We keep getting asked by workshops and design studios for a really big filament printer, for lamp bodies, furniture parts and casting patterns in one piece. I'd like us to build a floor-standing linear delta 3D printer to order, about 10 a year, usually one per customer. It should print anything up to 700 mm across and 650 mm tall, with up to 20 kg of finished print on the bed. The head has to manage 150 mm/s anywhere in that area and bear 0.5 kg beyond its own weight, for lead drag and nozzle force. Nozzle at 250 °C, bed at 70 °C and up to heat within 20 minutes. It takes 2.85 mm filament on the big spools: 300 mm across, 104 wide, 52 mm bore, 2.9 kg full.

It stands in normal rooms, so it gets 1.6 by 1.5 m of floor and a 2.6 m ceiling, spool and leads included. Try for about 85 kg ready to run. It has to reach the room in pieces, through a door 0.8 m wide and 2 m high, with nothing over 15 kg to carry.

It runs from one ordinary earthed 230 V, 10 A socket. All metal near the mains must be earthed, and I want an emergency stop by the front that kills motors and heaters together. If the power fails, the head mustn't drop onto a two-day print. Some customers will hang their own door on the front later, so leave something for it to close on.

# The design

**1. What the room and the print size ask for**

The print is a cylinder 700 mm across and 650 mm tall, under a 2.6 m ceiling. The load cases are:
- 200 N of print on the bed.
- 5 N extra at the nozzle.
- One tower bearing nearly the whole moving weight when the head is beside it.
- Flat rods at the far rim, where a carriage must run faster than the head.

**2. A hexagon, because a triangle around this bed is too wide**

A three-post frame is simpler. But a triangle whose sides stand 542 mm from the centre, as my long beams do, has sides of 2 × 542 × 1.732 = 1,880 mm, and the room gives 1,600. Cut down to 1,600 mm it would still take a 700 mm print, but its sides come in to 462 mm, and the towers in its corners stand farther out, which asks for longer rods. I cut the corners off instead: two rings, each of three 800 mm and three 400 mm beams, 40 x 80 on edge, between six posts. With spool and leads this takes about 1.39 x 1.28 m.

Each short side carries a guide, so the rail faces stand 617 mm from the centre. The frame is slotted 6063 aluminium, bolted. A frame welded in one piece would not pass the door. Beam screws slide in the posts' slots and are tightened through 7 mm key holes. The frame top is at 2,040 mm and the spool's at 2,355 mm.

**3. Rod length: speed at the rim against height**

Carriage joints lie 540 mm from the centre and head joints 62 mm from the nozzle, so the effective radius is 478 mm. At 350 mm out, the far rod spans 828 mm.
- 850 mm rods stand only 191 mm high there. A carriage at 415 mm/s then moves the head at 415 × 191/828 = 96 mm/s. Too slow.
- 1,100 mm rods take about 160 mm of height beside a tower and leave some 585 mm. Too low.
- 940 mm rods give 222 mm/s and about 745 mm of height.

The rods are 14 x 12 mm carbon tube with bonded aluminium plugs. Taking E as 100 GPa, buckling is at π² × 100,000 × 868 / 940² = 970 N, against loads of tens of newtons. Each pair is 110 mm apart on a turned axle. The same axle serves carriages and head, so the spacings match and the head stays level. The rod ends swing 29 degrees; a head 400 mm off to the side needs asin(400/940) = 25.

**4. Towers: belt, motor and shaft**

A 15 mm ball rail, 1,500 mm long, gives the carriage 1,420 mm of travel. Screws would be slow and heavy at this length, so I use a 10 mm belt of 3 mm pitch on 16 teeth, 48 mm a turn.
- Need: carriage, six rods, head and allowance are 0.35 + 0.6 + 0.63 + 0.5 = 2.1 kg. That is 21 N, or 27 N with 3 m/s² upward.
- Given: 1.5 N m on a 7.64 mm radius is 196 N holding, and about a third of that at top speed.

The pulley's hub points away from the motor, so the belt runs 9.5 mm from the motor's face. Two strands at 62 N bend the shaft by 2 × 62 × 9.5 = 1.2 N m. The motors point inward and add nothing to the footprint. At the foot, an idler fork slides 12 mm on a jack screw, which bears the belt's pull.

**5. The extruder hangs between head and ceiling**

On the head, the 0.97 kg extruder would raise its mass from 0.63 to 1.6 kg. On the top ring it would need over 1.7 m of tube, and the filament would lag in it. I hang it on three spring reels of 8 N each, 325 mm above the head's joints, with a 332 mm PTFE tube between.

The cords lift 19 to 23 N against the extruder's 9.5 N. The rest keeps the tube taut and bears part of the head, which helps when power fails. The price is sway: off centre the extruder leans toward the middle and tilts the head slightly. A slack tether and stop beads catch it if the tube slips out.

**6. The bed is heated to its rim**

Glass heated only in the middle has a cold rim in tension, and it dishes. So a 1,060 mm, 1,500 W mat lies under a 3 mm aluminium spreader and 1,100 mm toughened glass, with cork below. Glass, spreader and mat hold about 17 kJ/K. Over 50 K at 1,500 W that is 9 minutes before losses.

The stack rests on the long beams, three bearers and a centre bearer. Six clamps press the glass through rubber pads.

**7. Leads that flex, and mains that doesn't move**

Two 6 mm looms hang in a free loop to the head. Where they flex, flared jaws and a reeled saddle keep their bends to 45 mm radius or more. Mains inlet, supply and bed relay sit on the upper right beam in an earthed tray, with their mains terminals under a hood that has a wall between mains and low voltage. Sheathed mains leads run from there to the stop button and the bed, clipped to the fixed frame. The stop button, 940 mm up beside the right front post, breaks live and neutral ahead of both the 24 V supply and the bed relay. Toothed washers and serrated slot nuts carry the earth through the anodising.

**How ten a year are made**
- Profiles: sawn, drilled or tapped where needed, anodised. No moulds pay at this volume.
- Carriages, effector, ducts, fork, jaws, extruder body: PA12, powder printed, which allows nut pockets and closed passages without supports.
- Clamps, spool holder, board tray: PETG, filament printed. Mains hood: ABS V0.
- Spreader, motor brackets, supply tray, heat shield: laser-cut 5052, bent where needed.
- Axles, plugs, drive shaft and spindle: turned.
- Bought: rails, motors, belts, reels, rod ends, hot end, glass, mat, supply, relay, fans.

**Assembly and service**
1. Slide the slot nuts in; join posts and lower beams; fit feet and bearers.
2. Bond mat and cork to the spreader, lay it and the glass, and clamp.
3. Build each guide flat and stand it on its short beam.
4. Slide in the upper beams from above, and bracket the guides.
5. Fit motors and belts; tension, then lock the forks.
6. Bond the rods on one jig to one length; hang the head.
7. Push the feed tube into the head, set the extruder on its upper end and hang it on the cords, tie the tether.
8. Wire the tray before its hood goes on; fit controller, stop button, looms, catches and spool. Test the earth, then calibrate.

With its leads off, the filament drawn back, the tether untied and the feed tube released, the hot end comes out after two screws, through a gate in the tube guide, while the extruder is left hanging. The pinch lever comes off once the hand wheel, the two spring screws and one shoulder screw are out.

**Check against the brief**
- 700 mm across, 650 mm tall: met. 800 mm across, and 740 mm tall at that rim. Above 700 mm the looms can brush a full-width print.
- 150 mm/s: met by geometry, 222 mm/s at the worst place. Motor force at speed to be tested.
- 0.5 kg at the head: met at rest and low speed, 27 N needed against 196 N. At top speed I expect about 65 N, to be tested.
- 20 kg on the bed: strength met. 200 N at mid-span of the centre bearer is 200 × 947 / 4 = 47 N m, or 11 MPa on 4.5 cm³, against some 170 for 6063-T6. Sag to be tested: all of it at mid-span of the centre bearer gives about 0.7 mm, including the front bearer's share, with an assumed 9 cm⁴ section.
- 250 °C and 70 °C: to be tested. The doubtful pieces are the PETG bed clamps, which stay loaded beside the 70 °C glass, while PETG softens near 80 °C. Unless they keep their grip in a long test at heat, they must be PA12, like the carriages. 20 minutes: to be tested, about 13 expected with losses.
- Filament and spool: met. 2.85 mm runs in a 3.2 mm tube bore; the 52 mm spool bore sits on a 51 mm spindle, 165 mm up for a 150 mm radius, and the 104 mm width between cheeks 142 mm apart.
- Floor, ceiling: met, 1.39 x 1.28 m and 2.36 m.
- 85 kg: missed. I estimate 97 kg, or 100 with a full spool, both before the motor brakes are added: frame 58, bed 19, guides and drives 12, the rest electrics and moving parts. I keep the heavy profile for stiffness. Reaching 85 would take at least 12 kg, a fifth, out of the frame: may the machine stay near 100 kg, or shall I work out a lighter profile that gives more?
- Door and 15 kg: met. The heaviest pieces are the heated plate and the glass, under 10 kg each. They are also the widest, and at 1,100 mm pass the 2 m high door on edge.
- Socket: met, 1,850 / 230 = 8 A.
- Stop: met, it cuts the 24 V supply and the bed relay together.
- Earth: met, and to be tested on each machine. Tray, bed spreader, frame and the stop button's bracket are bonded. The bracket's M5 screws alone are no sure bond, so toothed washers between it and the post cut through the anodising there too. They are of the beam screws' size, 15 mm across, and bear on (15 - 8.2) / 2 = 3.4 mm at each side of the slot; M5 ones, 10 mm across, would have 0.9 mm.
- Power failure: missed. There is no brake. I expect up to 8.5 N left on a belt, against 7 to 11 N of motor and wiper drag, so high up beside a tower the head may settle a little. Each tower motor must get a brake that closes when the power goes; that adds weight and shifts the cord reels behind the motors, so the cords' pull and the place of their stop beads have to be worked out again, and the brakes' leads and supply with them.
- Door: met, by two magnetic catches on the front posts. Their magnets lie 8 mm behind the posts' front faces, so the door needs steel strikers that reach in to them. It must end above the bed, as the glass stands 8 mm proud of the posts.

Other trade-offs: the print area is only 53 % of the glass, and without encoders a lost step goes unseen until the next homing.

I have yet to put the motor brakes into the model that follows, and I won't release it without them. The frame's weight stays open too, until I have your answer on it.

design.py (build123d, millimetres) builds the pieces and their assembly, and ends with product, the parts list, where each made piece names the folder of its shop programs. Its other words: bodies: what moves as one, the first standing still; joins: how the copies of a body hold; joints: a tree, each at 0 in the pose drawn; flexible: thin and springy; stops: copies that meet at the end of a range; loops: pins that close a linkage; couples: gears, screws, belts and cables; springs: their two ends; cables: drawn only; order: each copy with the way it comes from, and how far; show: about six seconds of the product at work; prop: only held or worked on; carries: the load of its use; yearly: how many are made in a year; spec: the ratings, loads, sizes and flows of such a product; drives: what moves each axis; tools: tool points with their payload. Part 1 of 4:

FILE: design.py
import math
from collections import defaultdict

from build123d import *


# Slotted profile, 40 mm series with slot 8
CELL = 40
SLOT_W, SLOT_LIP, SLOT_DEPTH = 8.2, 2.5, 12.2
SLOT_ROOM, SLOT_FLANK, SLOT_FLOOR = 20, 8.5, 12.6
PROFILE_WALL, PROFILE_R, PROFILE_BLEND = 1.6, 2.5, 0.5
BEAM_CORE, BEAM_TAP = 6.8, 22  # core for M8
POST_CORE, POST_CORE_R, POST_TAP, KEY_HOLE = 10.2, 52, 40, 7  # core for M12

# Frame
LONG, SHORT, CLEAR_H = 800, 400, 1830
BEAM_H = 2 * CELL
FOOT_H = 50
BASE_TOP = FOOT_H + BEAM_H
RING_LOW = BASE_TOP + CLEAR_H
FRAME_TOP = RING_LOW + BEAM_H
POST_H = FRAME_TOP - FOOT_H
POST_SLOT_R, POST_NOSE, POST_HUB = 1.5 * CELL, 12, 16.4
COS30, TAN30 = math.cos(math.radians(30)), math.tan(math.radians(30))
CORNER_Y = (LONG + 2 * SHORT) * TAN30 / 2
SIDE_R = CORNER_Y + CELL
TOWER_R = (2 * LONG + SHORT) * TAN30 / 2 + CELL
BEARER_R = 350
BEARER_L = 2 * (TOWER_R - BEARER_R / 2) / COS30
CENTRE_L = TOWER_R + BEARER_R - CELL / 2  # from the front bearer to the rear tower
BRACKET_T, BRACKET_W, BRACKET_HOLE = 6, 36, CELL / 2
CATCH_Z, CATCH_W, CATCH_H, CATCH_OUT = 415, 24, 32, 20

# Bed: glass on an aluminium spreader that is heated to its rim, on a cork blanket
BED_D, BED_T = 1100, 4
SPREADER_D, SPREADER_T, EAR_W = 1080, 3, 60
HEATER_D, HEATER_T, CORK_T = 1060, 1.5, 3
BED_H = CORK_T + HEATER_T + SPREADER_T + BED_T
BED_TOP = BASE_TOP + BED_H
CLAMP_R = (SIDE_R + CELL / 2) / COS30
CLAMP_W, CLAMP_TIP, CLAMP_TAIL, CLAMP_H, CLAMP_PLATE, CLAMP_INSET = 96, 16, 22, 16, 8, 4
CLAMP_LAP, CLAMP_GAP, CLAMP_POCKET = 7, 1.5, 12
PAD_L, PAD_W, PAD_T, PAD_SQUEEZE = 40, 5, 2, 0.4  # rubber under each lip

# Delta geometry
ROD_L, ROD_D, ROD_BORE, ROD_GAP = 940, 14, 12, 110
JOINT_H, EFFECTOR_R = 77, 62
HEAD_X, HEAD_Y, HEAD_Z = 6, -230, 775
PRINT_R = 400  # the controller keeps the nozzle within this radius, where the flattest rods stand at 21 degrees
TOWERS = {"A": 120, "B": 240, "C": 0}
DELTA_R = TOWER_R - JOINT_H - EFFECTOR_R
BALL_D, BALL_W, BALL_NECK, EYE_D, EYE_W, EYE_SHANK = 13, 14, 7.2, 19, 6, 36
AXLE_D, AXLE_TIP, AXLE_CONE, AXLE_HOLE_X, AXLE_SEAT, AXLE_TAP = 14, 8, 10, 23, 3, 13
AXLE_L, AXLE_BORE, AXLE_HEAD = ROD_GAP - BALL_W, AXLE_TAP + 3, 7.5
PLUG_AT, PLUG_HEAD, PLUG_L, PLUG_D, PLUG_TAP = 20, 6, 28, 11.85, 19

# Guide: HGR15 rail with an HGH15CA block
RAIL_W, RAIL_L, RAIL_LOW, RAIL_PITCH, RAIL_SEAT = 15, 1500, 430, 60, 9.7
RAIL_HOLES = [RAIL_PITCH * (n + 0.5) for n in range(RAIL_L // RAIL_PITCH)]
BLOCK_W, BLOCK_L, BLOCK_H, BLOCK_HOLES = 34, 61.4, 28, 26
STOP_W, STOP_L, STOP_H, STOP_HORN, STOP_SCREW, BUFFER_T, BUFFER_H = 40, 26, 27, 6, 14, 3, 21
CARRIAGE_HIGH = RAIL_LOW + RAIL_L - STOP_HORN - BUFFER_T - BLOCK_L / 2
CARRIAGE_LOW = RAIL_LOW + STOP_HORN + BUFFER_T + BLOCK_L / 2
FLAG_X, FLAG_H, FLAG_Y, SWITCH_Y, SWITCH_HOLES = 37, 35, 11, 10, 19
CARRIAGE_W, CARRIAGE_L, CARRIAGE_BASE, CARRIAGE_TOP = 62, 60, 8, 52
KEEPER_X, KEEPER_Y, KEEPER_T = 13, 24, 2
FOOT_T = 8  # printed brackets under an M5 x 16

# Belt drive: NEMA 23 motor, 3 mm pitch belt on 16 teeth
MOTOR_Z = RING_LOW + CELL
MOTOR_H, MOTOR_W, MOTOR_L, MOTOR_BELL = 56, 56.4, 76, 12
MOTOR_HOLES, MOTOR_PILOT, MOTOR_SHAFT, MOTOR_SHAFT_L, MOTOR_FLANGE = 47.14, 38.1, 6.35, 24, 5
HAT_T, HAT_R, HAT_W, HAT_SPAN, HAT_L, HAT_HOLE_X = 3, 4, 84, 152, 70, 64
TEETH, BELT_PITCH, PULLEY_D, PULLEY_FLANGE, PULLEY_HUB = 16, 3, 14.52, 19, 16
BELT_W, BELT_T, BELT_TOOTH, BELT_GRIP, BELT_H = 10, 1.25, 1.15, 1.5, 46.5  # 3GT: back, tooth, and the slot that the back lies in
SET_SCREW_H = -10  # the pulley's hub points away from the motor, so that the belt runs close to the bearing
IDLER_Z, IDLER_W, FORK_H, FORK_SCREWS, TENSION = 245, 15, 60, (35, 58), 6  # the fork slides by TENSION each way
JACK_Z, JACK_H, JACK_NUT = 178, BRACKET_HOLE, -28
REEL_W, REEL_T, REEL_HOLES, REEL_PULL = 56, 25, 32, 8  # newtons on each cord

# Print head, from the plane of its six joints
PLATE_LOW, PLATE_TOP, PLATE_R, PLATE_W, PLATE_WAIST = 6, 16, 73, 58, 46
FAN_W, FAN_HOLES, FAN_BORE = 40, 32, 38
FRONT_FAN_Y, FRONT_FAN_Z, FRONT_FAN_T, SHROUD_W, SHROUD_T, SHROUD_LOW = -42, -28, 10, 54, 8, -55
BLOWER_R, BLOWER_Z, BLOWER_T, BLOWER_TILT, BLOWER_HOLE, BLOWER_MOUTH = 99, -10, 20, 25, 17.5, (-18.5, 8.5)
DUCT_WALL, DUCT_FLANGE, DUCT_SCREW_X, DUCT_SCREW_Z, DUCT_TAB = 1.8, 6, 11, 11, 3
DUCT_ROWS = [(56, -29, 18, 17), (39, -46, 16, 11), (23, -57, 15, 9)]  # from the blower to the outlet: radius, z, width, height
SHIELD_T, SHIELD_SCREW_X = 1, 22
SHIELD_SCREW_Y = FRONT_FAN_Y + SHROUD_T / 2
GRIP_X, GRIP_Z, GRIP_W, GRIP_T, GRIP_GAP = 12.5, -2.7, 36, 10, 0.4
PROBE_TURN, PROBE_R, PROBE_W, PROBE_Z, PROBE_HOLES, PROBE_SCREWS = -60, 50, 30, -50.5, 18.6, (9, 32)
GUIDE_L, GUIDE_FOOT, GUIDE_FLANGE, GUIDE_SCREWS = 45, (44, 32), 6, (34, 18)
GUIDE_NECK, GUIDE_FLARE_R, TETHER_AT = 29, 50, (14, 0, 32)
HEAD_BOARD_W, HEAD_BOARD_H, HEAD_BOARD_Y, HEAD_BOARD_Z, HEAD_BOARD_HOLES = 60, 44, -36, 40, (52, 36)
BOARD_T = 1.6

# Two looms to the head; where they flex, jaws and saddle keep them to 7.5 diameters' radius
LOOM_D, LOOM_LANE = 6, 4.2
FLEX_R = 7.5 * LOOM_D
JAW_W, JAW_H, JAW_GRIP, JAW_FLARE, JAW_SCREW_X, JAW_BITE, JAW_AT = 32, 8.5, 14, 18, 12, 0.4, 52
SADDLE_RIM, SADDLE_LEG, SADDLE_EYE, SADDLE_DROP, SADDLE_TRAVEL = 2.5, 14, 10, 15, 600
TIE_W, TIE_T = 3.6, 1

# Bought hot end with a standard groove mount (16 mm collars, 12 x 6 groove) and M6 nozzle
SINK_TOP, COLLAR_D, COLLAR_H, GROOVE_D, GROOVE_H, LOWER_COLLAR = 4, 16, 3.7, 12, 6, 3
FIN_D, FIN_T, FIN_PITCH, FINS, SINK_CORE, SINK_L, SINK_BORE = 22, 1, 2.5, 11, 11, 42.7, 6.1
FITTING_D, FITTING_THREAD, FITTING_CORE, FITTING_H = 10, 6, 9.5, 17
BREAK_D, BREAK_UP, BREAK_NECK_D, BREAK_NECK, BREAK_DOWN, MELT_BORE = 7, 14, 4.4, 2.1, 5, 3.1
SPIGOT_D, SPIGOT_L, SINK_TAP, SINK_WEB = 5.7, 2.5, 12, 1.5  # the heat break tightens against a web in the sink
HOT_W, HOT_FRONT, HOT_BACK, HOT_H, HOT_PLAY, HOT_GAP = 20, -6, 16, 20, 0.05, 8
CARTRIDGE_D, CARTRIDGE_AT, SENSOR_D, SENSOR_AT = 6, (8.5, -13.5), 3, (10, -5.5)
NOZZLE_THREAD, NOZZLE_AF, NOZZLE_HEX, NOZZLE_CONE, NOZZLE_TIP, NOZZLE_HOLE = 15.5, 8, 3, 2.7, 2.6, 1.2
SINK_LOW = SINK_TOP - SINK_L
HOT_TOP = SINK_LOW - BREAK_NECK
NOZZLE_TOP = HOT_TOP - BREAK_DOWN
NOZZLE_Z = NOZZLE_TOP - NOZZLE_THREAD - NOZZLE_HEX - NOZZLE_CONE

# Extruder, from where the filament passes the drive shaft
EXTRUDER_RISE, EXTRUDER_TURN, EXTRUDER_N = 325, 10, 9.5  # its distance from the head's joints along the tube, its turn about the tube, and its weight
EXTRUDER_LEAN, BEND_Z, BEND_R, SWAY = 11, 90, 300, 32  # the cords draw it toward the middle, by SWAY degrees at the rim; where the tube bends
FILAMENT_D, TUBE_D, TUBE_BORE, TUBE_END, TUBE_MOUTH = 2.85, 6, 3.2, -16, 4.6
FUNNEL_D, FUNNEL_TOP, FUNNEL_LOW, INLET_LOW = 9, -7, -14, 6  # the filament's way past the nip
HOUSING_LEFT, HOUSING_RIGHT, HOUSING_FRONT, HOUSING_BACK, HOUSING_LOW, HOUSING_TOP = -34, 22, -17, 32, -36, 30
FEED_D, FEED_Y, ROLLER_D, ROLLER_Y = 14, 8.4, 19, -10.9
HUB_D, HUB_FROM, HUB_TO, HUB_SCREW, SHAFT_D, SHOULDER_D, SHOULDER_X, SHAFT_END, SHAFT_FLAT = 16, 5, 19, 12, 8, 11, -24, -46, 3.2
GEAR_D, GEAR_L, GEAR_PILOT, GEAR_PCD, GEAR_SHAFT_L = 42, 38, 25, 35, 20
FEED_MOTOR_W, FEED_BELL, FEED_STACK, FEED_COVER = 42.3, 9, 30, 10
LEVER_W, LEVER_FRONT, LEVER_BACK, PIVOT_Z, POCKET_Y, LEVER_OPEN = 22, -17.5, -5.2, -16, -4.5, 5
SPRING_X, SPRING_Z, SPRING_D, SPRING_WIRE, SPRING_L, SPRING_FREE = 7, 23, 6.5, 0.8, 14, 19
WHEEL_D, WHEEL_FROM, WHEEL_TO = 56, -52, -38
BAND_X, BAND_W, BAND_D, CRADLE_T, ARM_W = (26, 49), 8, 48, 6, 10
CRADLE_SCREWS = [(16, -7), (16, 7), (-24, -7)]
EYE_CENTRE, EYE_R = (21, -2), 50  # from the drive shaft: between the centre of mass and the tube's pull. The eyes stand round the filament, each on its own tower's side

# Spool holder on the top front beam
HOLDER_X, HOLDER_Y, HOLDER_W, HOLDER_L, HOLDER_RIM = 180, -444, 220, 208, 28
WINDOW_W, WINDOW_L, CHEEK_T, SPINDLE_H, HOLDER_SCREW_X = 142, 112, 11, 165, 94
SPOOL_D, SPOOL_W, SPOOL_BORE = 300, 104, 52
SPINDLE_D, JOURNAL_D, SPINDLE_L = 51, 16, 170
STRAP_X, STRAP_W, STRAP_T, STRAP_DROP = 193, 28, 5, 52

# Electrics on the upper right beam
CONTROLLER_X, CONTROLLER_W, CONTROLLER_H, CONTROLLER_HOLES = -180, 180, 80, (85, 70)
TRAY_T, TRAY_POST, TRAY_SCREW_X = 4, 6, 99
SHELF_X, SHELF_FROM, SHELF_TO, SHELF_H, SHELF_W, SHELF_T, SHELF_R = 230, -210, 160, 120, 62, 2, 2
SUPPLY_L, SUPPLY_H, SUPPLY_W, SUPPLY_X, SUPPLY_OUT, SUPPLY_HOLES = 215, 115, 50, 47.5, 32, 150
SHELF_SCREWS = [*[(x, y) for x in (-20, 130) for y in (CELL / 2, 1.5 * CELL)], (-190, CELL / 2)]
RELAY_AT, RELAY_HOLES, RELAY_L, RELAY_W, RELAY_H, EARTH_AT = (-128, 1.5 * CELL), 47.5, 57, 44, 23, (-180, 100)
GLANDS = {"stop": (16, -188), "bed": (16, -156), "relay": (12, -112), "supply": (12, -86)}  # thread and place
HOOD_WALL, HOOD_OUT, HOOD_SCREWS, HOOD_WELLS, WELL_D, WELL_FLOOR = 2.5, 60, [(-196, 53), (-68, 53)], [(-197, 112), (-84, 112)], 12, 6
INLET_AT, INLET_CUT, INLET_HOLES, CORNER_RELIEF, CLINCH_HOLE = (60, 34), (48, 28), 64, 5, 5.4
BARRIER_T, BARRIER_X, BARRIER_Y = 2, (-130, -96), (87, 67)  # the stepped wall between mains and low voltage
STATION_Z, STATION_W, STATION_H, STATION_HOLES, STATION_OFF = 940, 64, 44, 80, 43
STOP_ANGLE_L, STOP_ANGLE_BACK, STOP_ANGLE_LEG, STOP_ANGLE_SCREWS, STOP_DEPTH = 100, 80, 71, 60, 53
LOOM_GRIP_X, LOOM_REEL_X, LOOM_REEL_W, LOOM_REEL_T, BIGHT = 290, 145, 44, 13, 340
CONTROLLER_PLUGS = {"motor C": (-66, 33), "motor A": (-42, 33), "motor B": (-18, 33), "home C": (-68, -34), "home A": (-52, -34), "home B": (-36, -34),
                    "bed sensor": (-18, -34), "bed relay": (16, -34), "supply": (66, -33), "head power": (50, 31), "head signals": (80, 8)}
HEAD_PLUGS = {"head power": (14, -9), "head signals": (-11, -11), "feed motor": (12, 16), "heater": (-12, 15), "sensor": (-22, 5), "probe": (20, 6),
              "front fan": (-11, 0), "fan A": (-22, -3), "fan B": (1, 2)}

PILOT = 2.3  # for 2.9 mm tapping screws
PRESS, LEAD_IN = 0.04, 0.5  # interference of pins and rings in reamed nylon, and the chamfer that leads them in
CHEEK_PLAY = 0.3  # room for a bearing or an idler between two printed cheeks
WASHER_T, WASHER_M5_T, WIDE_WASHER_T, WASHER_M3_T, LUG_T = 1.6, 1, 1.2, 0.5, 0.8  # ISO 7089 M8 and M5, ISO 7093 M5, ISO 7089 M3; ring terminals and M8 toothed washers
TOOTHED_M4_T, LOCK_NUT_H, LUG_BARREL = 0.5, 5, (3.6, 6, 12)  # DIN 6798 A 4.3, ISO 10511 M4; a ring terminal's barrel: across, from, to
INSERT_HOLE = {3: 4, 4: 5.6}  # for heat-set inserts
CLIP_W, CLIP_T, PAD_CLIP_BORE, LEAD_D = 13, 2.4, 12, 7.5  # cable clips, and the sheathed mains leads
CLEAR = {2.9: 3.3, 3: 3.4, 4: 4.5, 5: 5.5, 8: 9}
ON_BASE = (Align.CENTER, Align.CENTER, Align.MIN)
CUT = Mode.SUBTRACT


# Features that the pieces share

def block(x0, x1, y0, y1, z0, z1, mode=Mode.ADD, r=0, about=Axis.Z):
    """A box between two corners, with its edges along one axis rounded."""
    solid = Solid.make_box(abs(x1 - x0), abs(y1 - y0), abs(z1 - z0), Plane((min(x0, x1), min(y0, y1), min(z0, z1))))
    add(solid.fillet(r, solid.edges().filter_by(about)) if r else solid, mode=mode)


def boss(d, start, end, mode=Mode.ADD):
    """A cylinder from one point to another."""
    way = Vector(end) - Vector(start)
    add(Solid.make_cylinder(d / 2, way.length, Plane(origin=start, z_dir=way)), mode=mode)


def bore(d, start, end):
    boss(d, start, end, CUT)


def lead_in(d, at, inward):
    """The chamfer at a bore's mouth."""
    add(Solid.make_cone(d / 2 + LEAD_IN, d / 2 - LEAD_IN, 2 * LEAD_IN, Plane(origin=at, z_dir=inward)), mode=CUT)


def outline(points, plane=Plane.XY, r=0):
    """A closed sketch through points, with rounded corners."""
    with BuildSketch(plane, mode=Mode.PRIVATE) as sketch:
        with BuildLine():
            Polyline(*points, close=True)
        make_face()
        if r:
            fillet(sketch.vertices(), r)
    return sketch.sketch


def prism(points, plane, start, end, mode=Mode.ADD, r=0):
    """An outline extruded from start to end along the plane's normal."""
    extrude(outline(points, plane.offset(start), r), amount=end - start, dir=plane.z_dir, mode=mode)


def turned(points, mode=Mode.ADD):
    """A (radius, z) outline revolved about Z."""
    revolve(outline(points, Plane.XZ), Axis.Z, mode=mode)


def mirrored(points):
    """A half outline and its mirror image in x."""
    return [*points, *[(-x, y) for x, y in reversed(points) if x]]


def hexagon(af):
    return [(af / 2 / COS30 * math.cos(math.radians(a)), af / 2 / COS30 * math.sin(math.radians(a))) for a in range(0, 360, 60)]


def corners(w, h=None):
    return [(x * w / 2, y * (h or w) / 2) for x in (-1, 1) for y in (-1, 1)]


def polar(r, angle):
    return r * math.cos(math.radians(angle)), r * math.sin(math.radians(angle))


# Frame

T_SLOT = mirrored([(SLOT_W / 2, 2), (SLOT_W / 2, -SLOT_LIP), (SLOT_ROOM / 2, -SLOT_LIP), (SLOT_ROOM / 2, -SLOT_FLANK), (SLOT_FLOOR / 2, -SLOT_DEPTH)])[::-1]


def profile_section(cells):
    """Slotted profile, one cell wide and one or two high."""
    cores = [(n - (cells - 1) / 2) * CELL for n in range(cells)]
    half, void = cells * CELL / 2, (CELL - SLOT_ROOM) / 2 - 2 * PROFILE_WALL
    with BuildSketch() as section:
        RectangleRounded(CELL, cells * CELL, PROFILE_R)
        with Locations(Location((0, half)), Location((0, -half), 180), *[Location((s * CELL / 2, y), -90 * s) for y in cores for s in (-1, 1)]):
            Polygon(*T_SLOT, align=None, mode=CUT)
        with Locations(*corners(CELL - void - 2 * PROFILE_WALL, 2 * half - void - 2 * PROFILE_WALL)):
            Rectangle(void, void, mode=CUT)
        if cells == 2:
            rib, core = (CELL - SLOT_ROOM) / 2 - PROFILE_WALL, SLOT_DEPTH
            side = [(CELL / 2 - PROFILE_WALL, -rib), (CELL / 2 - PROFILE_WALL, rib), (CELL / 2 - SLOT_FLANK - 0.8, rib), (SLOT_FLOOR / 2 + 0.4, core)]
            Polygon(*mirrored([(side[3][0], -core), (side[2][0], -rib), *side]), align=None, mode=CUT)
        fillet([v for v in section.vertices() if max(abs(v.X) - CELL / 2, abs(v.Y) - half) < -0.01 or min(CELL / 2 - abs(v.X), half - abs(v.Y)) < 0.01 < max(CELL / 2 - abs(v.X), half - abs(v.Y)) - PROFILE_R], PROFILE_BLEND)
        with Locations(*[(0, y) for y in cores]):
            Circle(BEAM_CORE / 2, mode=CUT)
    return section.sketch


def post_section():
    """60 degree corner profile about the X axis: two slotted faces for the beams, and two plain outer faces flush with them."""
    with BuildSketch() as section:
        with BuildLine():
            Polyline(polar(CELL, -30), polar(2 * CELL, -30), (2 * CELL / COS30, 0), polar(2 * CELL, 30), polar(CELL, 30))
            ThreePointArc(*[polar(CELL, a) for a in (30, 0, -30)])
        make_face()
        fillet(section.vertices().sort_by(Axis.X)[-1], POST_NOSE)
        fillet([v for v in section.vertices() if abs(v.Y) > CELL / 4], PROFILE_R)
        with Locations(Location(polar(POST_SLOT_R, 30), 30), Location(polar(POST_SLOT_R, -30), 150)):
            Polygon(*T_SLOT, align=None, mode=CUT)
        with BuildSketch(mode=CUT) as voids:
            add(section.sketch)
            offset(amount=-PROFILE_WALL, kind=Kind.INTERSECTION)
            with Locations((POST_CORE_R, 0)):
                Circle(POST_HUB / 2, mode=CUT)
                Rectangle(2 * CELL, PROFILE_WALL + 0.4, mode=CUT)
                Rectangle(PROFILE_WALL + 0.4, 34, mode=CUT)
            fillet([v for v in voids.vertices() if math.dist((v.X, v.Y), (POST_CORE_R, 0)) < POST_HUB / 2 + 0.1], 0.8)
        with Locations((POST_CORE_R, 0)):
            Circle(POST_CORE / 2, mode=CUT)
    return section.sketch


POST_KEY_HOLES = [(Vector(*polar(POST_SLOT_R, 30 * s), z), Vector(*polar(1, -60 * s))) for s in (-1, 1) for z in (CELL / 2, 1.5 * CELL, POST_H - 1.5 * CELL, POST_H - CELL / 2)]


def make_post():
    with BuildPart() as post:
        extrude(post_section(), amount=POST_H, dir=(0, 0, 1))
        bore(12, (POST_CORE_R, 0, 0), (POST_CORE_R, 0, POST_TAP))  # M12 for the foot
        add([Solid.make_cylinder(KEY_HOLE / 2, 1.5 * CELL, Plane(origin=at, z_dir=way)) for at, way in POST_KEY_HOLES], mode=CUT)  # the key reaches the beam screws
    return post.part


def beam(length):
    with BuildPart() as part:
        extrude(Plane.YZ * profile_section(2), amount=length / 2, both=True)
        for s, z in corners(2, CELL):
            bore(8, (s * length / 2, 0, z), (s * (length / 2 - BEAM_TAP), 0, z))  # M8
    return part.part


def make_long_beam():
    return beam(LONG)


def make_short_beam():
    return beam(SHORT)


def make_rail_carrier():
    with BuildPart() as carrier:
        extrude(Plane.YZ * profile_section(1), amount=CLEAR_H / 2, both=True)
    return carrier.part  # it runs right down to the lower ring


def make_bed_bearer():
    with BuildPart() as bearer:
        extrude(Plane.YZ * profile_section(1), amount=BEARER_L / 2 + CELL, both=True)
        for s in (-1, 1):
            split(bisect_by=Plane(origin=(s * BEARER_L / 2, 0, 0), z_dir=(s * COS30, -0.5, 0)), keep=Keep.BOTTOM)  # mitres
    return bearer.part


def make_centre_bearer():
    with BuildPart() as bearer:
        extrude(Plane.YZ * profile_section(1), amount=CENTRE_L / 2, both=True)
    return bearer.part


def make_angle_bracket():
    with BuildPart() as bracket:
        prism([(0, 0), (CELL, 0), (CELL, BRACKET_T), (BRACKET_T, CELL), (0, CELL)], Plane.XZ, -BRACKET_W / 2, BRACKET_W / 2)
        block(BRACKET_T, CELL, 3 - BRACKET_W / 2, BRACKET_W / 2 - 3, BRACKET_T, CELL, CUT)
        bore(CLEAR[8], (BRACKET_HOLE, 0, 0), (BRACKET_HOLE, 0, BRACKET_T))
        bore(CLEAR[8], (0, 0, BRACKET_HOLE), (BRACKET_T, 0, BRACKET_HOLE))
    return bracket.part


def make_foot():
    with BuildPart() as foot:
        turned([(0, 0), (30, 0), (30, 5), (12, 16), (8, 16), (8, 24), (6, 24), (6, FOOT_H + 30), (0, FOOT_H + 30)])
    return foot.part


def make_catch():
    """A magnetic catch for a door that is not fitted."""
    with BuildPart() as catch:
        block(-CATCH_W / 2, CATCH_W / 2, -CATCH_H / 2, CATCH_H / 2, 0, CATCH_OUT, r=3)
        bore(CLEAR[5], (0, -8, 0), (0, -8, FOOT_T))
        bore(10, (0, -8, FOOT_T), (0, -8, CATCH_OUT))
        for s in (-1, 1):  # a magnet seat in each side, so that one piece serves both posts
            bore(10.1, (s * CATCH_W / 2, 7, CATCH_OUT / 2), (s * (CATCH_W / 2 - 3), 7, CATCH_OUT / 2))
    return catch.part


# Bed

def disc(d, t, hole=0):
    with BuildPart() as part:
        Cylinder(d / 2, t, align=ON_BASE)
        if hole:
            Cylinder(hole / 2, t, align=ON_BASE, mode=CUT)
    return part.part


def make_glass():
    with BuildPart() as glass:
        Cylinder(BED_D / 2, BED_T, align=ON_BASE)
        chamfer(glass.edges().filter_by(GeomType.CIRCLE), 0.8)
    return glass.part


LEAD_Y = -430  # between the right bearer and its beam
LEAD_BOX = 200, 235, LEAD_Y - 20, LEAD_Y + 20  # the mat's thermostat, thermal fuse and leads
BED_STUDS, STUD_ROOM = [(170, LEAD_Y), (135, LEAD_Y)], 28  # in the spreader, for its earth and its thermistor


def make_spreader():
    """Six ears reach under the clamps, which keep it centred."""
    with BuildPart() as spreader:
        with BuildSketch():
            with PolarLocations(BED_D / 2, 6):
                Rectangle(CELL, EAR_W)
            Circle(BED_D / 2, mode=Mode.INTERSECT)
            Circle(SPREADER_D / 2)
            with Locations(*BED_STUDS):
                Circle(2, mode=CUT)
        extrude(amount=SPREADER_T)
    return spreader.part


def make_heater_mat():
    with BuildPart() as mat:
        Cylinder(HEATER_D / 2, HEATER_T, align=ON_BASE)
        block(*LEAD_BOX, -12, 0, r=5)
        for at in BED_STUDS:
            bore(STUD_ROOM, (*at, 0), (*at, HEATER_T))
    return mat.part


def make_insulation():
    with BuildPart() as cork:
        Cylinder(HEATER_D / 2, CORK_T, align=ON_BASE)
        block(BED_STUDS[1][0] - STUD_ROOM / 2 - 3, LEAD_BOX[1] + 3, LEAD_BOX[2] - 3, LEAD_BOX[3] + 3, 0, CORK_T, CUT, r=6)
    return cork.part


SENSOR_BARREL = 7, 0, 10


def make_bed_thermistor():
    """Potted in the barrel of a ring lug."""
    with BuildPart() as sensor:
        with BuildSketch():
            SlotCenterPoint((SENSOR_BARREL[0] / 2, 0), (0, 0), 8)
            Circle(2.15, mode=CUT)
        extrude(amount=LUG_T)
        boss(4.5, (*SENSOR_BARREL[:2], 0), SENSOR_BARREL)
    return sensor.part


def make_clamp_pad():
    with BuildPart() as pad:
        block(-PAD_L / 2, PAD_L / 2, -PAD_W / 2, PAD_W / 2, 0, PAD_T, r=1)
    return pad.part


CLAMP_NOSE, CLAMP_LIP = CLAMP_R - BED_D / 2 + CLAMP_LAP, BED_H + PAD_T - PAD_SQUEEZE


def make_bed_clamp():
    """A three-cornered plate on a narrower foot. Its screw is the origin, sunk in a pocket; the glass lies toward +Y."""
    with BuildPart() as clamp:
        for inset, low, high in ((0, CLAMP_H - CLAMP_PLATE, CLAMP_H), (CLAMP_INSET, 0, CLAMP_H - CLAMP_PLATE)):
            prism(mirrored([(CLAMP_TIP / 2 - inset / 2, inset / 2 - CLAMP_TAIL), (CLAMP_W / 2 - inset, CLAMP_NOSE)]), Plane.XY, low, high, r=4)
        chamfer(clamp.faces().sort_by(Axis.Z)[-1].edges(), 0.8)
        bore(BED_D + 2 * CLAMP_GAP, (0, CLAMP_R, 0), (0, CLAMP_R, CLAMP_LIP))
        prism([polar(CLAMP_POCKET, a) for a in (30, 150, 270)], Plane.XY, FOOT_T, CLAMP_H, CUT, r=1.5)
        bore(CLEAR[5], (0, 0, 0), (0, 0, FOOT_T))
    return clamp.part


# Tower: X across, Y up, Z from the carrier's face toward the middle of the machine

RAIL_SECTION = mirrored([(RAIL_W / 2, 0), (RAIL_W / 2, 4), (5.5, 6), (5.5, 9), (RAIL_W / 2, 11), (RAIL_W / 2, 13.5), (6, RAIL_W)])


def make_rail():
    with BuildPart() as rail:
        prism(RAIL_SECTION, Plane.XZ, -RAIL_L, 0)
        with Locations(*[(0, y, RAIL_W) for y in RAIL_HOLES]):
            CounterBoreHole(CLEAR[4] / 2, 3.75, RAIL_W - RAIL_SEAT, RAIL_W)
    return rail.part


def make_rail_block():
    with BuildPart() as part:
        block(-BLOCK_W / 2, BLOCK_W / 2, -20, 20, 4.3, BLOCK_H)
        block(-BLOCK_W / 2 + 0.5, BLOCK_W / 2 - 0.5, -BLOCK_L / 2, BLOCK_L / 2, 4.6, BLOCK_H - 0.5)
        prism([(x + math.copysign(0.03, x), z + 0.03) for x, z in RAIL_SECTION], Plane.XZ, -BLOCK_L, BLOCK_L, CUT)
        for x, y in corners(BLOCK_HOLES):
            bore(4, (x, y, BLOCK_H), (x, y, BLOCK_H - 5))
    return part.part


def make_carriage():
    inner, outer = PULLEY_D / 2, PULLEY_D / 2 + BELT_GRIP
    deck, cheek, seat = BLOCK_H + CARRIAGE_BASE, CARRIAGE_W / 2 - 13.5, JOINT_H - AXLE_D / 2
    with BuildPart() as carriage:
        block(-CARRIAGE_W / 2, CARRIAGE_W / 2, -CARRIAGE_L / 2, CARRIAGE_L / 2, BLOCK_H, deck, r=4)
        for s in (-1, 1):  # cheeks that carry the joint axle
            prism(mirrored([(CARRIAGE_L / 2 - 4, deck), (11, JOINT_H)]), Plane.YZ, s * cheek, s * CARRIAGE_W / 2)
            bore(INSERT_HOLE[4], (s * AXLE_HOLE_X, 0, JOINT_H), (s * AXLE_HOLE_X, 0, seat - 12))
        bore(AXLE_D, (-CARRIAGE_W, 0, JOINT_H), (CARRIAGE_W, 0, JOINT_H))
        block(0, cheek, -CARRIAGE_L / 2, CARRIAGE_L / 2, deck, CARRIAGE_TOP)  # belt grip
        block(inner, outer, -CARRIAGE_L / 2, CARRIAGE_L / 2, BELT_H - BELT_W / 2 - 0.5, CARRIAGE_TOP, CUT)
        with Locations((inner, 0, BELT_H)), GridLocations(0, BELT_PITCH, 1, CARRIAGE_L // BELT_PITCH - 1):
            Box(2 * BELT_TOOTH, 1.9, BELT_W + 1, mode=CUT)
        for x, y in corners(BLOCK_HOLES):
            bore(CLEAR[4], (x, y, BLOCK_H), (x, y, deck))
            bore(7.6, (x, y, deck), (x, y, CARRIAGE_TOP))
        for s in (-1, 1):
            block(outer, BLOCK_HOLES / 2, s * BLOCK_HOLES / 2 - 2.5, s * BLOCK_HOLES / 2 + 2.5, BELT_H - BELT_W / 2 - 0.5, CARRIAGE_TOP, CUT)  # no skin between screw head and belt
            bore(4, (KEEPER_X, s * KEEPER_Y, CARRIAGE_TOP), (KEEPER_X, s * KEEPER_Y, CARRIAGE_TOP - 8))
        block(CARRIAGE_W / 2 - 4, FLAG_X + 6, FLAG_Y + 4, FLAG_Y + 14, BLOCK_H, FLAG_H + 6, r=2, about=Axis.Y)  # lug of the home screw
        bore(4, (FLAG_X, FLAG_Y, FLAG_H), (FLAG_X, CARRIAGE_L, FLAG_H))
    return carriage.part


def make_belt_keeper():
    with BuildPart() as keeper:
        block(0, KEEPER_X + 4.5, -CARRIAGE_L / 2, CARRIAGE_L / 2, 0, KEEPER_T, r=2)
        for s in (-1, 1):
            bore(CLEAR[3], (KEEPER_X, s * KEEPER_Y, 0), (KEEPER_X, s * KEEPER_Y, KEEPER_T))
    return keeper.part


def stop_body():
    """Straddles the rail's end, which is the origin."""
    block(-STOP_W / 2, STOP_W / 2, -STOP_HORN, STOP_L, 0, STOP_H, r=2, about=Axis.Y)
    block(-RAIL_W / 2 - 0.3, RAIL_W / 2 + 0.3, -STOP_HORN, 0, 0, RAIL_W + 0.3, CUT)
    bore(CLEAR[5], (0, STOP_SCREW, 0), (0, STOP_SCREW, FOOT_T))
    bore(10, (0, STOP_SCREW, FOOT_T), (0, STOP_SCREW, STOP_H))


def make_bottom_stop():
    with BuildPart() as stop:
        stop_body()
    return stop.part


def make_top_stop():
    with BuildPart() as stop:
        stop_body()
        prism([(STOP_W / 2 - 4, 12), (STOP_W / 2, 12), (FLAG_X + 15, FLAG_H - 8), (FLAG_X + 15, FLAG_H + 6), (STOP_W / 2 - 4, FLAG_H + 6)], Plane.XZ, -STOP_L, -SWITCH_Y, r=2)
        for s in (-1, 1):
            bore(PILOT, (FLAG_X + s * SWITCH_HOLES / 2, SWITCH_Y, FLAG_H), (FLAG_X + s * SWITCH_HOLES / 2, SWITCH_Y + 9, FLAG_H))
    return stop.part


def make_home_switch():
    with BuildPart() as switch:
        block(-12.7, 12.7, -3.5, 3.5, 0, 3, r=2)
        block(-6.4, 6.4, -3.5, 3.5, 0, 12)
        block(-2.5, 2.5, -3.5, 3.5, 3, 12, CUT)
        for s in (-1, 1):
            bore(CLEAR[2.9], (s * SWITCH_HOLES / 2, 0, 0), (s * SWITCH_HOLES / 2, 0, 3))
    return switch.part


def make_motor_bracket():
    leg = HAT_W / 2
    with BuildPart() as bracket:
        with BuildSketch(Plane.XZ) as section:
            with BuildLine():
                Polyline(*mirrored([(HAT_SPAN / 2, 0), (HAT_SPAN / 2, HAT_T), (leg, HAT_T), (leg, MOTOR_H)]), *mirrored([(HAT_T - leg, 0), (HAT_T - leg, MOTOR_H - HAT_T)]), close=True)
            make_face()
            for x, z, r in ((leg, HAT_T, HAT_R), (leg - HAT_T, 0, HAT_R + HAT_T), (leg, MOTOR_H, HAT_R + HAT_T), (leg - HAT_T, MOTOR_H - HAT_T, HAT_R)):
                fillet([v for v in section.vertices() if abs(abs(v.X) - x) + abs(v.Y - z) < 0.01], r)
        extrude(amount=HAT_L / 2, both=True)
        bore(MOTOR_PILOT + 0.4, (0, 0, MOTOR_H - HAT_T), (0, 0, MOTOR_H))
        for x, y in corners(MOTOR_HOLES) + corners(2 * HAT_HOLE_X, CELL):
            bore(CLEAR[5], (x, y, 0), (x, y, MOTOR_H))
    return bracket.part


def nema23_body(z0, z1):
    block(-MOTOR_W / 2, MOTOR_W / 2, -MOTOR_W / 2, MOTOR_W / 2, z0, z1)
    for x, y in corners(MOTOR_W):
        block(x - 10.5, x + 10.5, y - 10.5, y + 10.5, z0, z1, CUT, r=5)


def make_tower_motor():
    with BuildPart() as motor:
        nema23_body(MOTOR_FLANGE, MOTOR_L - MOTOR_BELL)
        block(-MOTOR_W / 2, MOTOR_W / 2, -MOTOR_W / 2, MOTOR_W / 2, 0, MOTOR_FLANGE, r=4)
        boss(MOTOR_PILOT, (0, 0, -1.6), (0, 0, 0))
        block(-8, 8, MOTOR_W / 2, MOTOR_W / 2 + 7, 48, 60)  # keyed socket
        for x, y in corners(MOTOR_HOLES):
            bore(5.1, (x, y, 0), (x, y, MOTOR_FLANGE))
        bore(MOTOR_SHAFT + 0.06, (0, 0, -2), (0, 0, 10))
        bore(38.06, (0, 0, 10), (0, 0, MOTOR_L))
    return motor.part


def make_motor_bell():
    with BuildPart() as bell:
        nema23_body(0, MOTOR_BELL)
        for s in (-1, 1):
            bore(3, (s * REEL_HOLES / 2, 0, MOTOR_BELL), (s * REEL_HOLES / 2, 0, MOTOR_BELL - 6))
    return bell.part


def make_motor_rotor():
    with BuildPart() as rotor:
        boss(MOTOR_SHAFT, (0, 0, -MOTOR_SHAFT_L), (0, 0, 11))
        boss(38, (0, 0, 10.03), (0, 0, MOTOR_L - MOTOR_BELL - 0.03))
        block(-4, 4, MOTOR_SHAFT / 2 - 0.5, 4, -MOTOR_SHAFT_L, -2.5, CUT)
    return rotor.part


def toothed_wheel():
    """Teeth between two flanges, about the middle of the belt."""
    half = BELT_W / 2 + 0.5
    boss(PULLEY_D, (0, 0, -half), (0, 0, half))
    with PolarLocations(PULLEY_D / 2 - 0.25, TEETH):
        Cylinder(0.95, 2 * half, mode=CUT)
    for s in (-1, 1):
        boss(PULLEY_FLANGE, (0, 0, s * half), (0, 0, s * (half + 1.5)))


def make_pulley():
    with BuildPart() as pulley:
        toothed_wheel()
        boss(PULLEY_HUB, (0, 0, -6), (0, 0, -14))
        bore(MOTOR_SHAFT, (0, 0, -15), (0, 0, 10))
        bore(4, (0, 0, SET_SCREW_H), (0, PULLEY_FLANGE, SET_SCREW_H))
    return pulley.part


def make_idler():
    with BuildPart() as idler:
        toothed_wheel()
        bore(6.56, (0, 0, -IDLER_W), (0, 0, IDLER_W))
    return idler.part


def make_belt():
    """About the idler's axis."""
    with BuildPart() as belt:
        with BuildSketch():
            with Locations((0, (MOTOR_Z - IDLER_Z) / 2)):
                SlotCenterToCenter(MOTOR_Z - IDLER_Z, PULLEY_D + 2 * BELT_T, rotation=90)
                SlotCenterToCenter(MOTOR_Z - IDLER_Z, PULLEY_D, rotation=90, mode=CUT)
        extrude(amount=BELT_W / 2, both=True)
    return belt.part


FORK_NUT_H = 30


def make_idler_fork():
    with BuildPart() as fork:
        block(-16, 16, JACK_NUT - 6, FORK_SCREWS[1] + 13, 0, FOOT_T, r=4)
        prism([(JACK_NUT - 6, FOOT_T), (20, FOOT_T), (12, FORK_H), (-16, FORK_H), (JACK_NUT - 6, JACK_H + 10)], Plane.YZ, -16, 16)
        for s in (-1, 1):
            prism([(12, FOOT_T), (FORK_SCREWS[1] + 9, FOOT_T), (12, 34)], Plane.YZ, s * 11, s * 16)
        block(-10.5, 10.5, -10.5, 30, BELT_H - IDLER_W / 2, BELT_H + IDLER_W / 2 + CHEEK_PLAY, CUT, r=4)
        bore(5.2, (0, 0, 0), (0, 0, FORK_H))
        prism(hexagon(8.3), Plane.XY, 0, FORK_NUT_H, CUT)
        for y in FORK_SCREWS:
            block(-CLEAR[5] / 2, CLEAR[5] / 2, y - TENSION - CLEAR[5] / 2, y + TENSION + CLEAR[5] / 2, 0, FOOT_T, CUT, r=2.7)
        bore(CLEAR[5], (0, JACK_NUT - 6, JACK_H), (0, -6, JACK_H))
        block(-4.15, 4.15, JACK_NUT, JACK_NUT + 6.6, JACK_H - 4.8, FORK_H, CUT)
    return fork.part


def make_reel(w, t, screw):
    with BuildPart() as reel:
        block(-w / 2, w / 2, -w / 2, w / 2, 0, t, r=w / 5)
        boss(6, (0, -w / 2, t / 2), (0, -w / 2 - 3, t / 2))
        for s in (-1, 1):
            bore(CLEAR[screw], (s * REEL_HOLES / 2, 0, 0), (s * REEL_HOLES / 2, 0, t))
    return reel.part


# Rods

AXLE_PROFILE = [(AXLE_TIP / 2, AXLE_L / 2), (AXLE_D / 2, AXLE_L / 2 - AXLE_CONE)]


def make_joint_axle():
    """Along Z; the screw heads lie toward +Y."""
    with BuildPart() as axle:
        turned([(0, AXLE_L / 2), *AXLE_PROFILE, *[(r, -z) for r, z in AXLE_PROFILE[::-1]], (0, -AXLE_L / 2)])
        for s in (-1, 1):
            bore(5, (0, 0, s * AXLE_L / 2), (0, 0, s * (AXLE_L / 2 - AXLE_TAP)))  # M5
            tip = AXLE_L / 2 - AXLE_BORE
            turned([(0, s * AXLE_L / 2), (2.1, s * AXLE_L / 2), (2.1, s * tip), (0, s * (tip - 1.26))], CUT)
            bore(CLEAR[4], (0, -AXLE_D, s * AXLE_HOLE_X), (0, AXLE_D, s * AXLE_HOLE_X))
            bore(AXLE_HEAD, (0, AXLE_SEAT, s * AXLE_HOLE_X), (0, AXLE_D, s * AXLE_HOLE_X))
    return axle.part


def make_rod_plug():
    with BuildPart() as plug:
        turned([(2.5, 0), (ROD_D / 2 - 1, 0), (ROD_D / 2, 1), (ROD_D / 2, PLUG_HEAD), (PLUG_D / 2, PLUG_HEAD), (PLUG_D / 2, PLUG_L - 0.6), (PLUG_D / 2 - 0.6, PLUG_L), (2.5, PLUG_L)])
        bore(6, (0, 0, 0), (0, 0, PLUG_TAP))  # M6
    return plug.part


def make_rod_eye():
    """The ball's centre is the origin, its bore lies along X."""
    with BuildPart() as eye:
        boss(EYE_D, (-EYE_W / 2, 0, 0), (EYE_W / 2, 0, 0))
        boss(5.9, (0, 0, EYE_D / 2 - 1), (0, 0, 12))
        boss(6, (0, 0, 12), (0, 0, EYE_SHANK))
        Sphere(BALL_D / 2 + 0.03, rotation=(0, 90, 0), mode=CUT)
    return eye.part


def make_rod_ball():
    with BuildPart() as ball:
        Sphere(BALL_D / 2, rotation=(0, 90, 0))
        boss(BALL_NECK, (-BALL_W / 2, 0, 0), (BALL_W / 2, 0, 0))
        bore(5.04, (-BALL_W, 0, 0), (BALL_W, 0, 0))
    return ball.part


# Print head

GROOVE_TOP = SINK_TOP - COLLAR_H
GROOVE_LOW = GROOVE_TOP - GROOVE_H
GUIDE_HOLES = corners(*GUIDE_SCREWS)


def groove_seat():
    """The hollow that takes the hot end's groove mount."""
    turned([(0, PLATE_LOW), (COLLAR_D / 2 + 0.2, PLATE_LOW), (COLLAR_D / 2 + 0.2, GROOVE_TOP), (GROOVE_D / 2, GROOVE_TOP), (GROOVE_D / 2, GROOVE_LOW + 0.1),
            (COLLAR_D / 2 + 0.2, GROOVE_LOW + 0.1), (COLLAR_D / 2 + 0.2, -12), (0, -12)], CUT)

def make_effector():
    back, fins = FRONT_FAN_Y + SHROUD_T, SINK_LOW + 13.5
    with BuildPart() as effector:
        with BuildSketch(Plane.XY.offset(PLATE_LOW)) as plate:
            with BuildLine():
                for turn in (0, 120, 240):
                    a, b, c = (Vector(x, PLATE_R).rotate(Axis.Z, turn + more) for x, more in ((PLATE_W / 2, 0), (-PLATE_W / 2, 0), (PLATE_W / 2, 120)))
                    Line(a, b)
                    ThreePointArc(b, polar(PLATE_WAIST, turn + 150), c)
            make_face()
            fillet(plate.vertices(), 2)
        extrude(amount=PLATE_TOP - PLATE_LOW)
        with PolarLocations(0, 3):  # saddles of the three joint axles
            for s in (-1, 1):
                block(s * (AXLE_HOLE_X - 5), s * (AXLE_HOLE_X + 5), EFFECTOR_R - 10, EFFECTOR_R + 10, 0, PLATE_LOW)
                bore(INSERT_HOLE[4], (s * AXLE_HOLE_X, EFFECTOR_R, 0), (s * AXLE_HOLE_X, EFFECTOR_R, PLATE_TOP))
                bore(PILOT, (s * DUCT_SCREW_X, PLATE_R, DUCT_SCREW_Z), (s * DUCT_SCREW_X, PLATE_R - 9, DUCT_SCREW_Z))
            bore(AXLE_D, (-PLATE_W, EFFECTOR_R, 0), (PLATE_W, EFFECTOR_R, 0))
        block(-SHROUD_W / 2, SHROUD_W / 2, FRONT_FAN_Y, back, SHROUD_LOW, PLATE_LOW + 4, r=3, about=Axis.Y)  # fan shroud
        with BuildSketch(Plane.XZ.offset(-back)):
            with Locations((0, FRONT_FAN_Z)):
                RectangleRounded(FAN_W + 2, FAN_W + 2, 17)
        with BuildSketch(Plane.XZ.offset(14)):
            with Locations((0, fins)):
                RectangleRounded(FIN_D + 7, 30, 4)
        loft()
        block(-FIN_D / 2 - 3.5, FIN_D / 2 + 3.5, -14, 6, fins - 15, fins + 15, r=4, about=Axis.Y)
        block(-GRIP_W / 2, GRIP_W / 2, -14, 0, fins + 13, PLATE_LOW)
        with BuildSketch(Plane.XZ.offset(-back)):
            with Locations((0, FRONT_FAN_Z)):
                RectangleRounded(FAN_BORE - 1, FAN_BORE - 1, 18)
        with BuildSketch(Plane.XZ.offset(14)):
            with Locations((0, fins)):
                RectangleRounded(FIN_D + 2, 25, 2)
        loft(mode=CUT)
        bore(FAN_BORE, (0, FRONT_FAN_Y, FRONT_FAN_Z), (0, back, FRONT_FAN_Z))
        block(-FIN_D / 2 - 1, FIN_D / 2 + 1, -14, 20, fins - 20, fins + 13.5, CUT)
        block(-GRIP_W, GRIP_W, 0, 20, fins + 13.5, PLATE_LOW, CUT)
        block(-GRIP_W, GRIP_W, -14, 20, fins - 20, HOT_TOP + HOT_GAP, CUT)  # the cheeks end well above the heater block
        groove_seat()
        block(-8.5, 8.5, -8.5, 18, PLATE_LOW, PLATE_TOP, CUT, r=8.4)
        for s in (-1, 1):
            bore(4, (s * GRIP_X, 0, GRIP_Z), (s * GRIP_X, -9, GRIP_Z))
            bore(PILOT, (s * SHIELD_SCREW_X, SHIELD_SCREW_Y, SHROUD_LOW), (s * SHIELD_SCREW_X, SHIELD_SCREW_Y, SHROUD_LOW + 10))
            x, y, _ = Vector(s * PROBE_SCREWS[0], PROBE_SCREWS[1]).rotate(Axis.Z, PROBE_TURN)
            bore(PILOT, (x, y, PLATE_LOW), (x, y, PLATE_TOP))
        for x, z in corners(FAN_HOLES):
            bore(PILOT, (x, FRONT_FAN_Y, FRONT_FAN_Z + z), (x, back, FRONT_FAN_Z + z))
        for x, y in GUIDE_HOLES:
            bore(INSERT_HOLE[3], (x, y, PLATE_TOP), (x, y, PLATE_TOP - 8))
        with Locations(Rot(0, 0, PROBE_TURN)):  # seat of the looms' jaws
            block(-JAW_W / 2 - 2, JAW_W / 2 + 2, PLATE_WAIST - 6, JAW_AT + JAW_GRIP / 2, PLATE_LOW, PLATE_TOP, r=2)
            for s in (-1, 1):
                bore(INSERT_HOLE[4], (s * JAW_SCREW_X, JAW_AT, PLATE_LOW), (s * JAW_SCREW_X, JAW_AT, PLATE_TOP))
        wall = HEAD_BOARD_Y + 5  # carries the junction board
        block(-HEAD_BOARD_W / 2, HEAD_BOARD_W / 2, wall, wall + 3, PLATE_TOP - 4, HEAD_BOARD_Z + HEAD_BOARD_H / 2, r=3, about=Axis.Y)
        for s in (-1, 1):
            prism([(wall, PLATE_TOP), (wall + 16, PLATE_TOP), (wall + 3, HEAD_BOARD_Z + 14), (wall, HEAD_BOARD_Z + 14)], Plane.YZ, s * 27, s * 29.5)
        for x, z in corners(*HEAD_BOARD_HOLES):
            boss(7, (x, HEAD_BOARD_Y, HEAD_BOARD_Z + z), (x, wall + 5, HEAD_BOARD_Z + z))
            bore(PILOT, (x, HEAD_BOARD_Y, HEAD_BOARD_Z + z), (x, wall + 4, HEAD_BOARD_Z + z))
    return effector.part


def make_hot_end_clamp():
    with BuildPart() as clamp:
        block(-GRIP_W / 2, GRIP_W / 2, GRIP_GAP, GRIP_T + 1, -10, PLATE_LOW - 0.5, r=2, about=Axis.Y)
        groove_seat()
        for s in (-1, 1):
            bore(CLEAR[3], (s * GRIP_X, 0, GRIP_Z), (s * GRIP_X, GRIP_T + 1, GRIP_Z))
            bore(6.2, (s * GRIP_X, GRIP_T, GRIP_Z), (s * GRIP_X, GRIP_T + 1, GRIP_Z))
    return clamp.part


BLOWER = Plane(origin=(-BLOWER_T / 2, BLOWER_R, BLOWER_Z), x_dir=(0, *polar(1, BLOWER_TILT)), z_dir=(1, 0, 0))
BLOWER_HOLES = [(s * BLOWER_HOLE, -s * BLOWER_HOLE) for s in (-1, 1)]


def make_fan_duct():
    """In the frame of the effector's arm along +Y."""
    half, (low, high) = FAN_W / 2, BLOWER_MOUTH
    side = [tuple(BLOWER.from_local_coords((x, y, 0)))[1:] for x, y in ((-half - 3, 11), (-half - 3, -half - 2), (half + 2, -half - 2), (half + 2, -13), (-12, half + 3.5))]
    root = Plane(origin=BLOWER.from_local_coords((-half, (low + high) / 2, BLOWER_T / 2)), x_dir=(1, 0, 0), z_dir=BLOWER.x_dir)
    with BuildPart() as duct:
        prism([*side, (PLATE_R, PLATE_LOW), (PLATE_R, -4)], Plane.YZ, -BLOWER_T / 2 - DUCT_FLANGE, -BLOWER_T / 2)
        block(-BLOWER_T / 2 - DUCT_FLANGE, BLOWER_T / 2 + DUCT_FLANGE, PLATE_R, PLATE_R + DUCT_TAB, 3, PLATE_TOP, r=2, about=Axis.Y)
        with BuildSketch(root):
            Rectangle(BLOWER_T + 2, high - low + 4)
        extrude(amount=-3)
        for wall, mode in ((0, Mode.ADD), (DUCT_WALL, CUT)):
            with BuildSketch(root.offset(-3)):
                RectangleRounded(BLOWER_T - 2 * wall, high - low + 3 - 2 * wall, 3 - wall)
            for r, z, w, h in DUCT_ROWS:
                with BuildSketch(Plane(origin=(0, r, z), x_dir=(1, 0, 0), z_dir=BLOWER.x_dir)):
                    RectangleRounded(w - 2 * wall, h - 2 * wall, 3 - wall)
            loft(mode=mode)
        with BuildSketch(root):
            RectangleRounded(BLOWER_T - 2 * DUCT_WALL, high - low + 3 - 2 * DUCT_WALL, 3 - DUCT_WALL)
        extrude(amount=-3, mode=CUT)
        for x, y in BLOWER_HOLES:
            bore(4, BLOWER.from_local_coords((x, y, 0)), BLOWER.from_local_coords((x, y, -DUCT_FLANGE)))
        for s in (-1, 1):
            bore(CLEAR[2.9], (s * DUCT_SCREW_X, PLATE_R, DUCT_SCREW_Z), (s * DUCT_SCREW_X, PLATE_R + DUCT_TAB, DUCT_SCREW_Z))
    return duct.part


def make_blower():
    half = FAN_W / 2
    with BuildPart() as blower:
        block(-half, half, -half, half, 0, BLOWER_T, r=2)
        bore(34, (1, 0, 1.5), (1, 0, BLOWER_T - 1.5))
        bore(26, (1, 0, 1.5), (1, 0, BLOWER_T))
        block(-half, 0, BLOWER_MOUTH[0] + 1, BLOWER_MOUTH[1], 1.5, BLOWER_T - 1.5, CUT)
        boss(17, (1, 0, 1.5), (1, 0, BLOWER_T - 4))
        with Locations((1, 0, 1.5)), PolarLocations(13.5, 12):
            Box(4, 0.8, BLOWER_T - 4, align=ON_BASE, rotation=(0, 0, 30))
        for x, y in BLOWER_HOLES:
            bore(3.2, (x, y, 0), (x, y, BLOWER_T))
    return blower.part


def make_front_fan():
    with BuildPart() as fan:
        block(-FAN_W / 2, FAN_W / 2, -FAN_W / 2, FAN_W / 2, 0, FRONT_FAN_T, r=4)
        bore(FAN_BORE, (0, 0, 0), (0, 0, FRONT_FAN_T))
        boss(19, (0, 0, 0), (0, 0, FRONT_FAN_T - 1))
        with PolarLocations(14, 4, 45):
            Box(11, 2, 1.2, align=ON_BASE)
        with Locations((0, 0, FRONT_FAN_T / 2 + 0.5)), PolarLocations(13, 7):
            Box(9.5, 8, 0.8, rotation=(35, 0, 0))
        for x, y in corners(FAN_HOLES):
            bore(3.4, (x, y, 0), (x, y, FRONT_FAN_T))
    return fan.part


def make_heat_shield():
    front = FRONT_FAN_Y - FRONT_FAN_T
    with BuildPart() as shield:
        prism(mirrored([(SHROUD_W / 2 + 1, front), (SHROUD_W / 2 + 1, SHIELD_SCREW_Y + 4), (7, -13)]), Plane.XY, 0, SHIELD_T, r=2)
        for s in (-1, 1):
            bore(CLEAR[2.9], (s * SHIELD_SCREW_X, SHIELD_SCREW_Y, 0), (s * SHIELD_SCREW_X, SHIELD_SCREW_Y, SHIELD_T))
    return shield.part


PROBE_FOOT, PROBE_WALL = 4, 8.5


def make_probe_holder():
    low, half = PROBE_Z - 6, PROBE_W / 2
    with BuildPart() as holder:
        prism([(PROBE_SCREWS[1] - 6, PLATE_LOW), (PROBE_R, PLATE_LOW), (PROBE_R, low), (PROBE_R - PROBE_WALL, low), (PROBE_R - PROBE_WALL, PLATE_LOW - PROBE_FOOT - 4),
               (PROBE_R - PROBE_WALL - 4, PLATE_LOW - PROBE_FOOT), (PROBE_SCREWS[1] - 6, PLATE_LOW - PROBE_FOOT)], Plane.YZ, -half, half)
        for s in (-1, 1):
            prism([(PROBE_R, low), (PROBE_R + 18, low), (PROBE_R + 18, -24), (PROBE_R, -12)], Plane.YZ, s * (half - 2), s * half)
            bore(CLEAR[2.9], (s * PROBE_SCREWS[0], PROBE_SCREWS[1], PLATE_LOW), (s * PROBE_SCREWS[0], PROBE_SCREWS[1], PLATE_LOW - PROBE_FOOT))
            bore(PILOT, (s * PROBE_HOLES / 2, PROBE_R, PROBE_Z), (s * PROBE_HOLES / 2, PROBE_R - PROBE_WALL, PROBE_Z))
    return holder.part


def make_probe():
    with BuildPart() as probe:
        block(-12.5, 12.5, -15, 3.5, 0, BOARD_T)
        block(-9, 9, -15, -10, BOARD_T, 4)
        block(-4, 4, -4, 3, BOARD_T, 8)
        for s in (-1, 1):
            bore(3.1, (s * PROBE_HOLES / 2, 0, 0), (s * PROBE_HOLES / 2, 0, BOARD_T))
    return probe.part


FIN_TOPS = [-SINK_L + FIN_T + n * FIN_PITCH for n in range(FINS)]


def make_heat_sink():
    """Its top is the origin."""
    groove, collar, seat = -COLLAR_H - GROOVE_H, -COLLAR_H - GROOVE_H - LOWER_COLLAR, BREAK_UP - SINK_L
    with BuildPart() as sink:
        turned([(0, 0), (COLLAR_D / 2 - 0.4, 0), (COLLAR_D / 2, -0.4), (COLLAR_D / 2, -COLLAR_H), (GROOVE_D / 2, -COLLAR_H), (GROOVE_D / 2, groove), (COLLAR_D / 2, groove),
                (COLLAR_D / 2, collar), (SINK_CORE / 2, collar), (SINK_CORE / 2, -SINK_L), (0, -SINK_L)])
        with Locations(*[(0, 0, z - FIN_T) for z in FIN_TOPS]):
            Cylinder(FIN_D / 2, FIN_T, align=ON_BASE)
        turned([(0, 0), (FITTING_D / 2, 0), (FITTING_D / 2, -FITTING_THREAD - 1.5), (4.5, -FITTING_THREAD - 1.5), (4.5, -FITTING_CORE), (SINK_BORE / 2, -FITTING_CORE - 0.87), (SINK_BORE / 2, seat + SINK_WEB),
                (TUBE_BORE / 2, seat + SINK_WEB), (TUBE_BORE / 2, seat), (SINK_BORE / 2, seat), (SINK_BORE / 2, SINK_TAP - SINK_L), (BREAK_D / 2, SINK_TAP - SINK_L), (BREAK_D / 2, -SINK_L),
                (0, -SINK_L)], CUT)  # M10 x 1 above, M7 below
    return sink.part


def make_heat_break():
    """The lower end of its neck is the origin."""
    top = BREAK_NECK + BREAK_UP
    with BuildPart() as part:
        turned([(MELT_BORE / 2, top), (SPIGOT_D / 2 - 0.3, top), (SPIGOT_D / 2, top - 0.3), (SPIGOT_D / 2, top - SPIGOT_L), (BREAK_D / 2, top - SPIGOT_L - 0.65),
                (BREAK_D / 2, BREAK_NECK), (BREAK_NECK_D / 2, BREAK_NECK), (BREAK_NECK_D / 2, 0), (3, 0),
                (3, 0.6 - BREAK_DOWN), (2.4, -BREAK_DOWN), (MELT_BORE / 2, -BREAK_DOWN)])
    return part.part


def make_heater_block():
    with BuildPart() as part:
        block(-HOT_W / 2, HOT_W / 2, HOT_FRONT, HOT_BACK, -HOT_H, 0, r=2)
        bore(6, (0, 0, 0), (0, 0, -HOT_H))  # M6
        for d, (y, z) in ((CARTRIDGE_D, CARTRIDGE_AT), (SENSOR_D, SENSOR_AT)):
            bore(d + HOT_PLAY, (-HOT_W, y, z), (HOT_W, y, z))
            bore(3, (0, y, z), (0, HOT_BACK, z))  # M3
    return part.part


NOZZLE_L = NOZZLE_THREAD + NOZZLE_HEX + NOZZLE_CONE
NOZZLE_D, NOZZLE_RELIEF, NOZZLE_FLOOR = 9, 2, 2.5
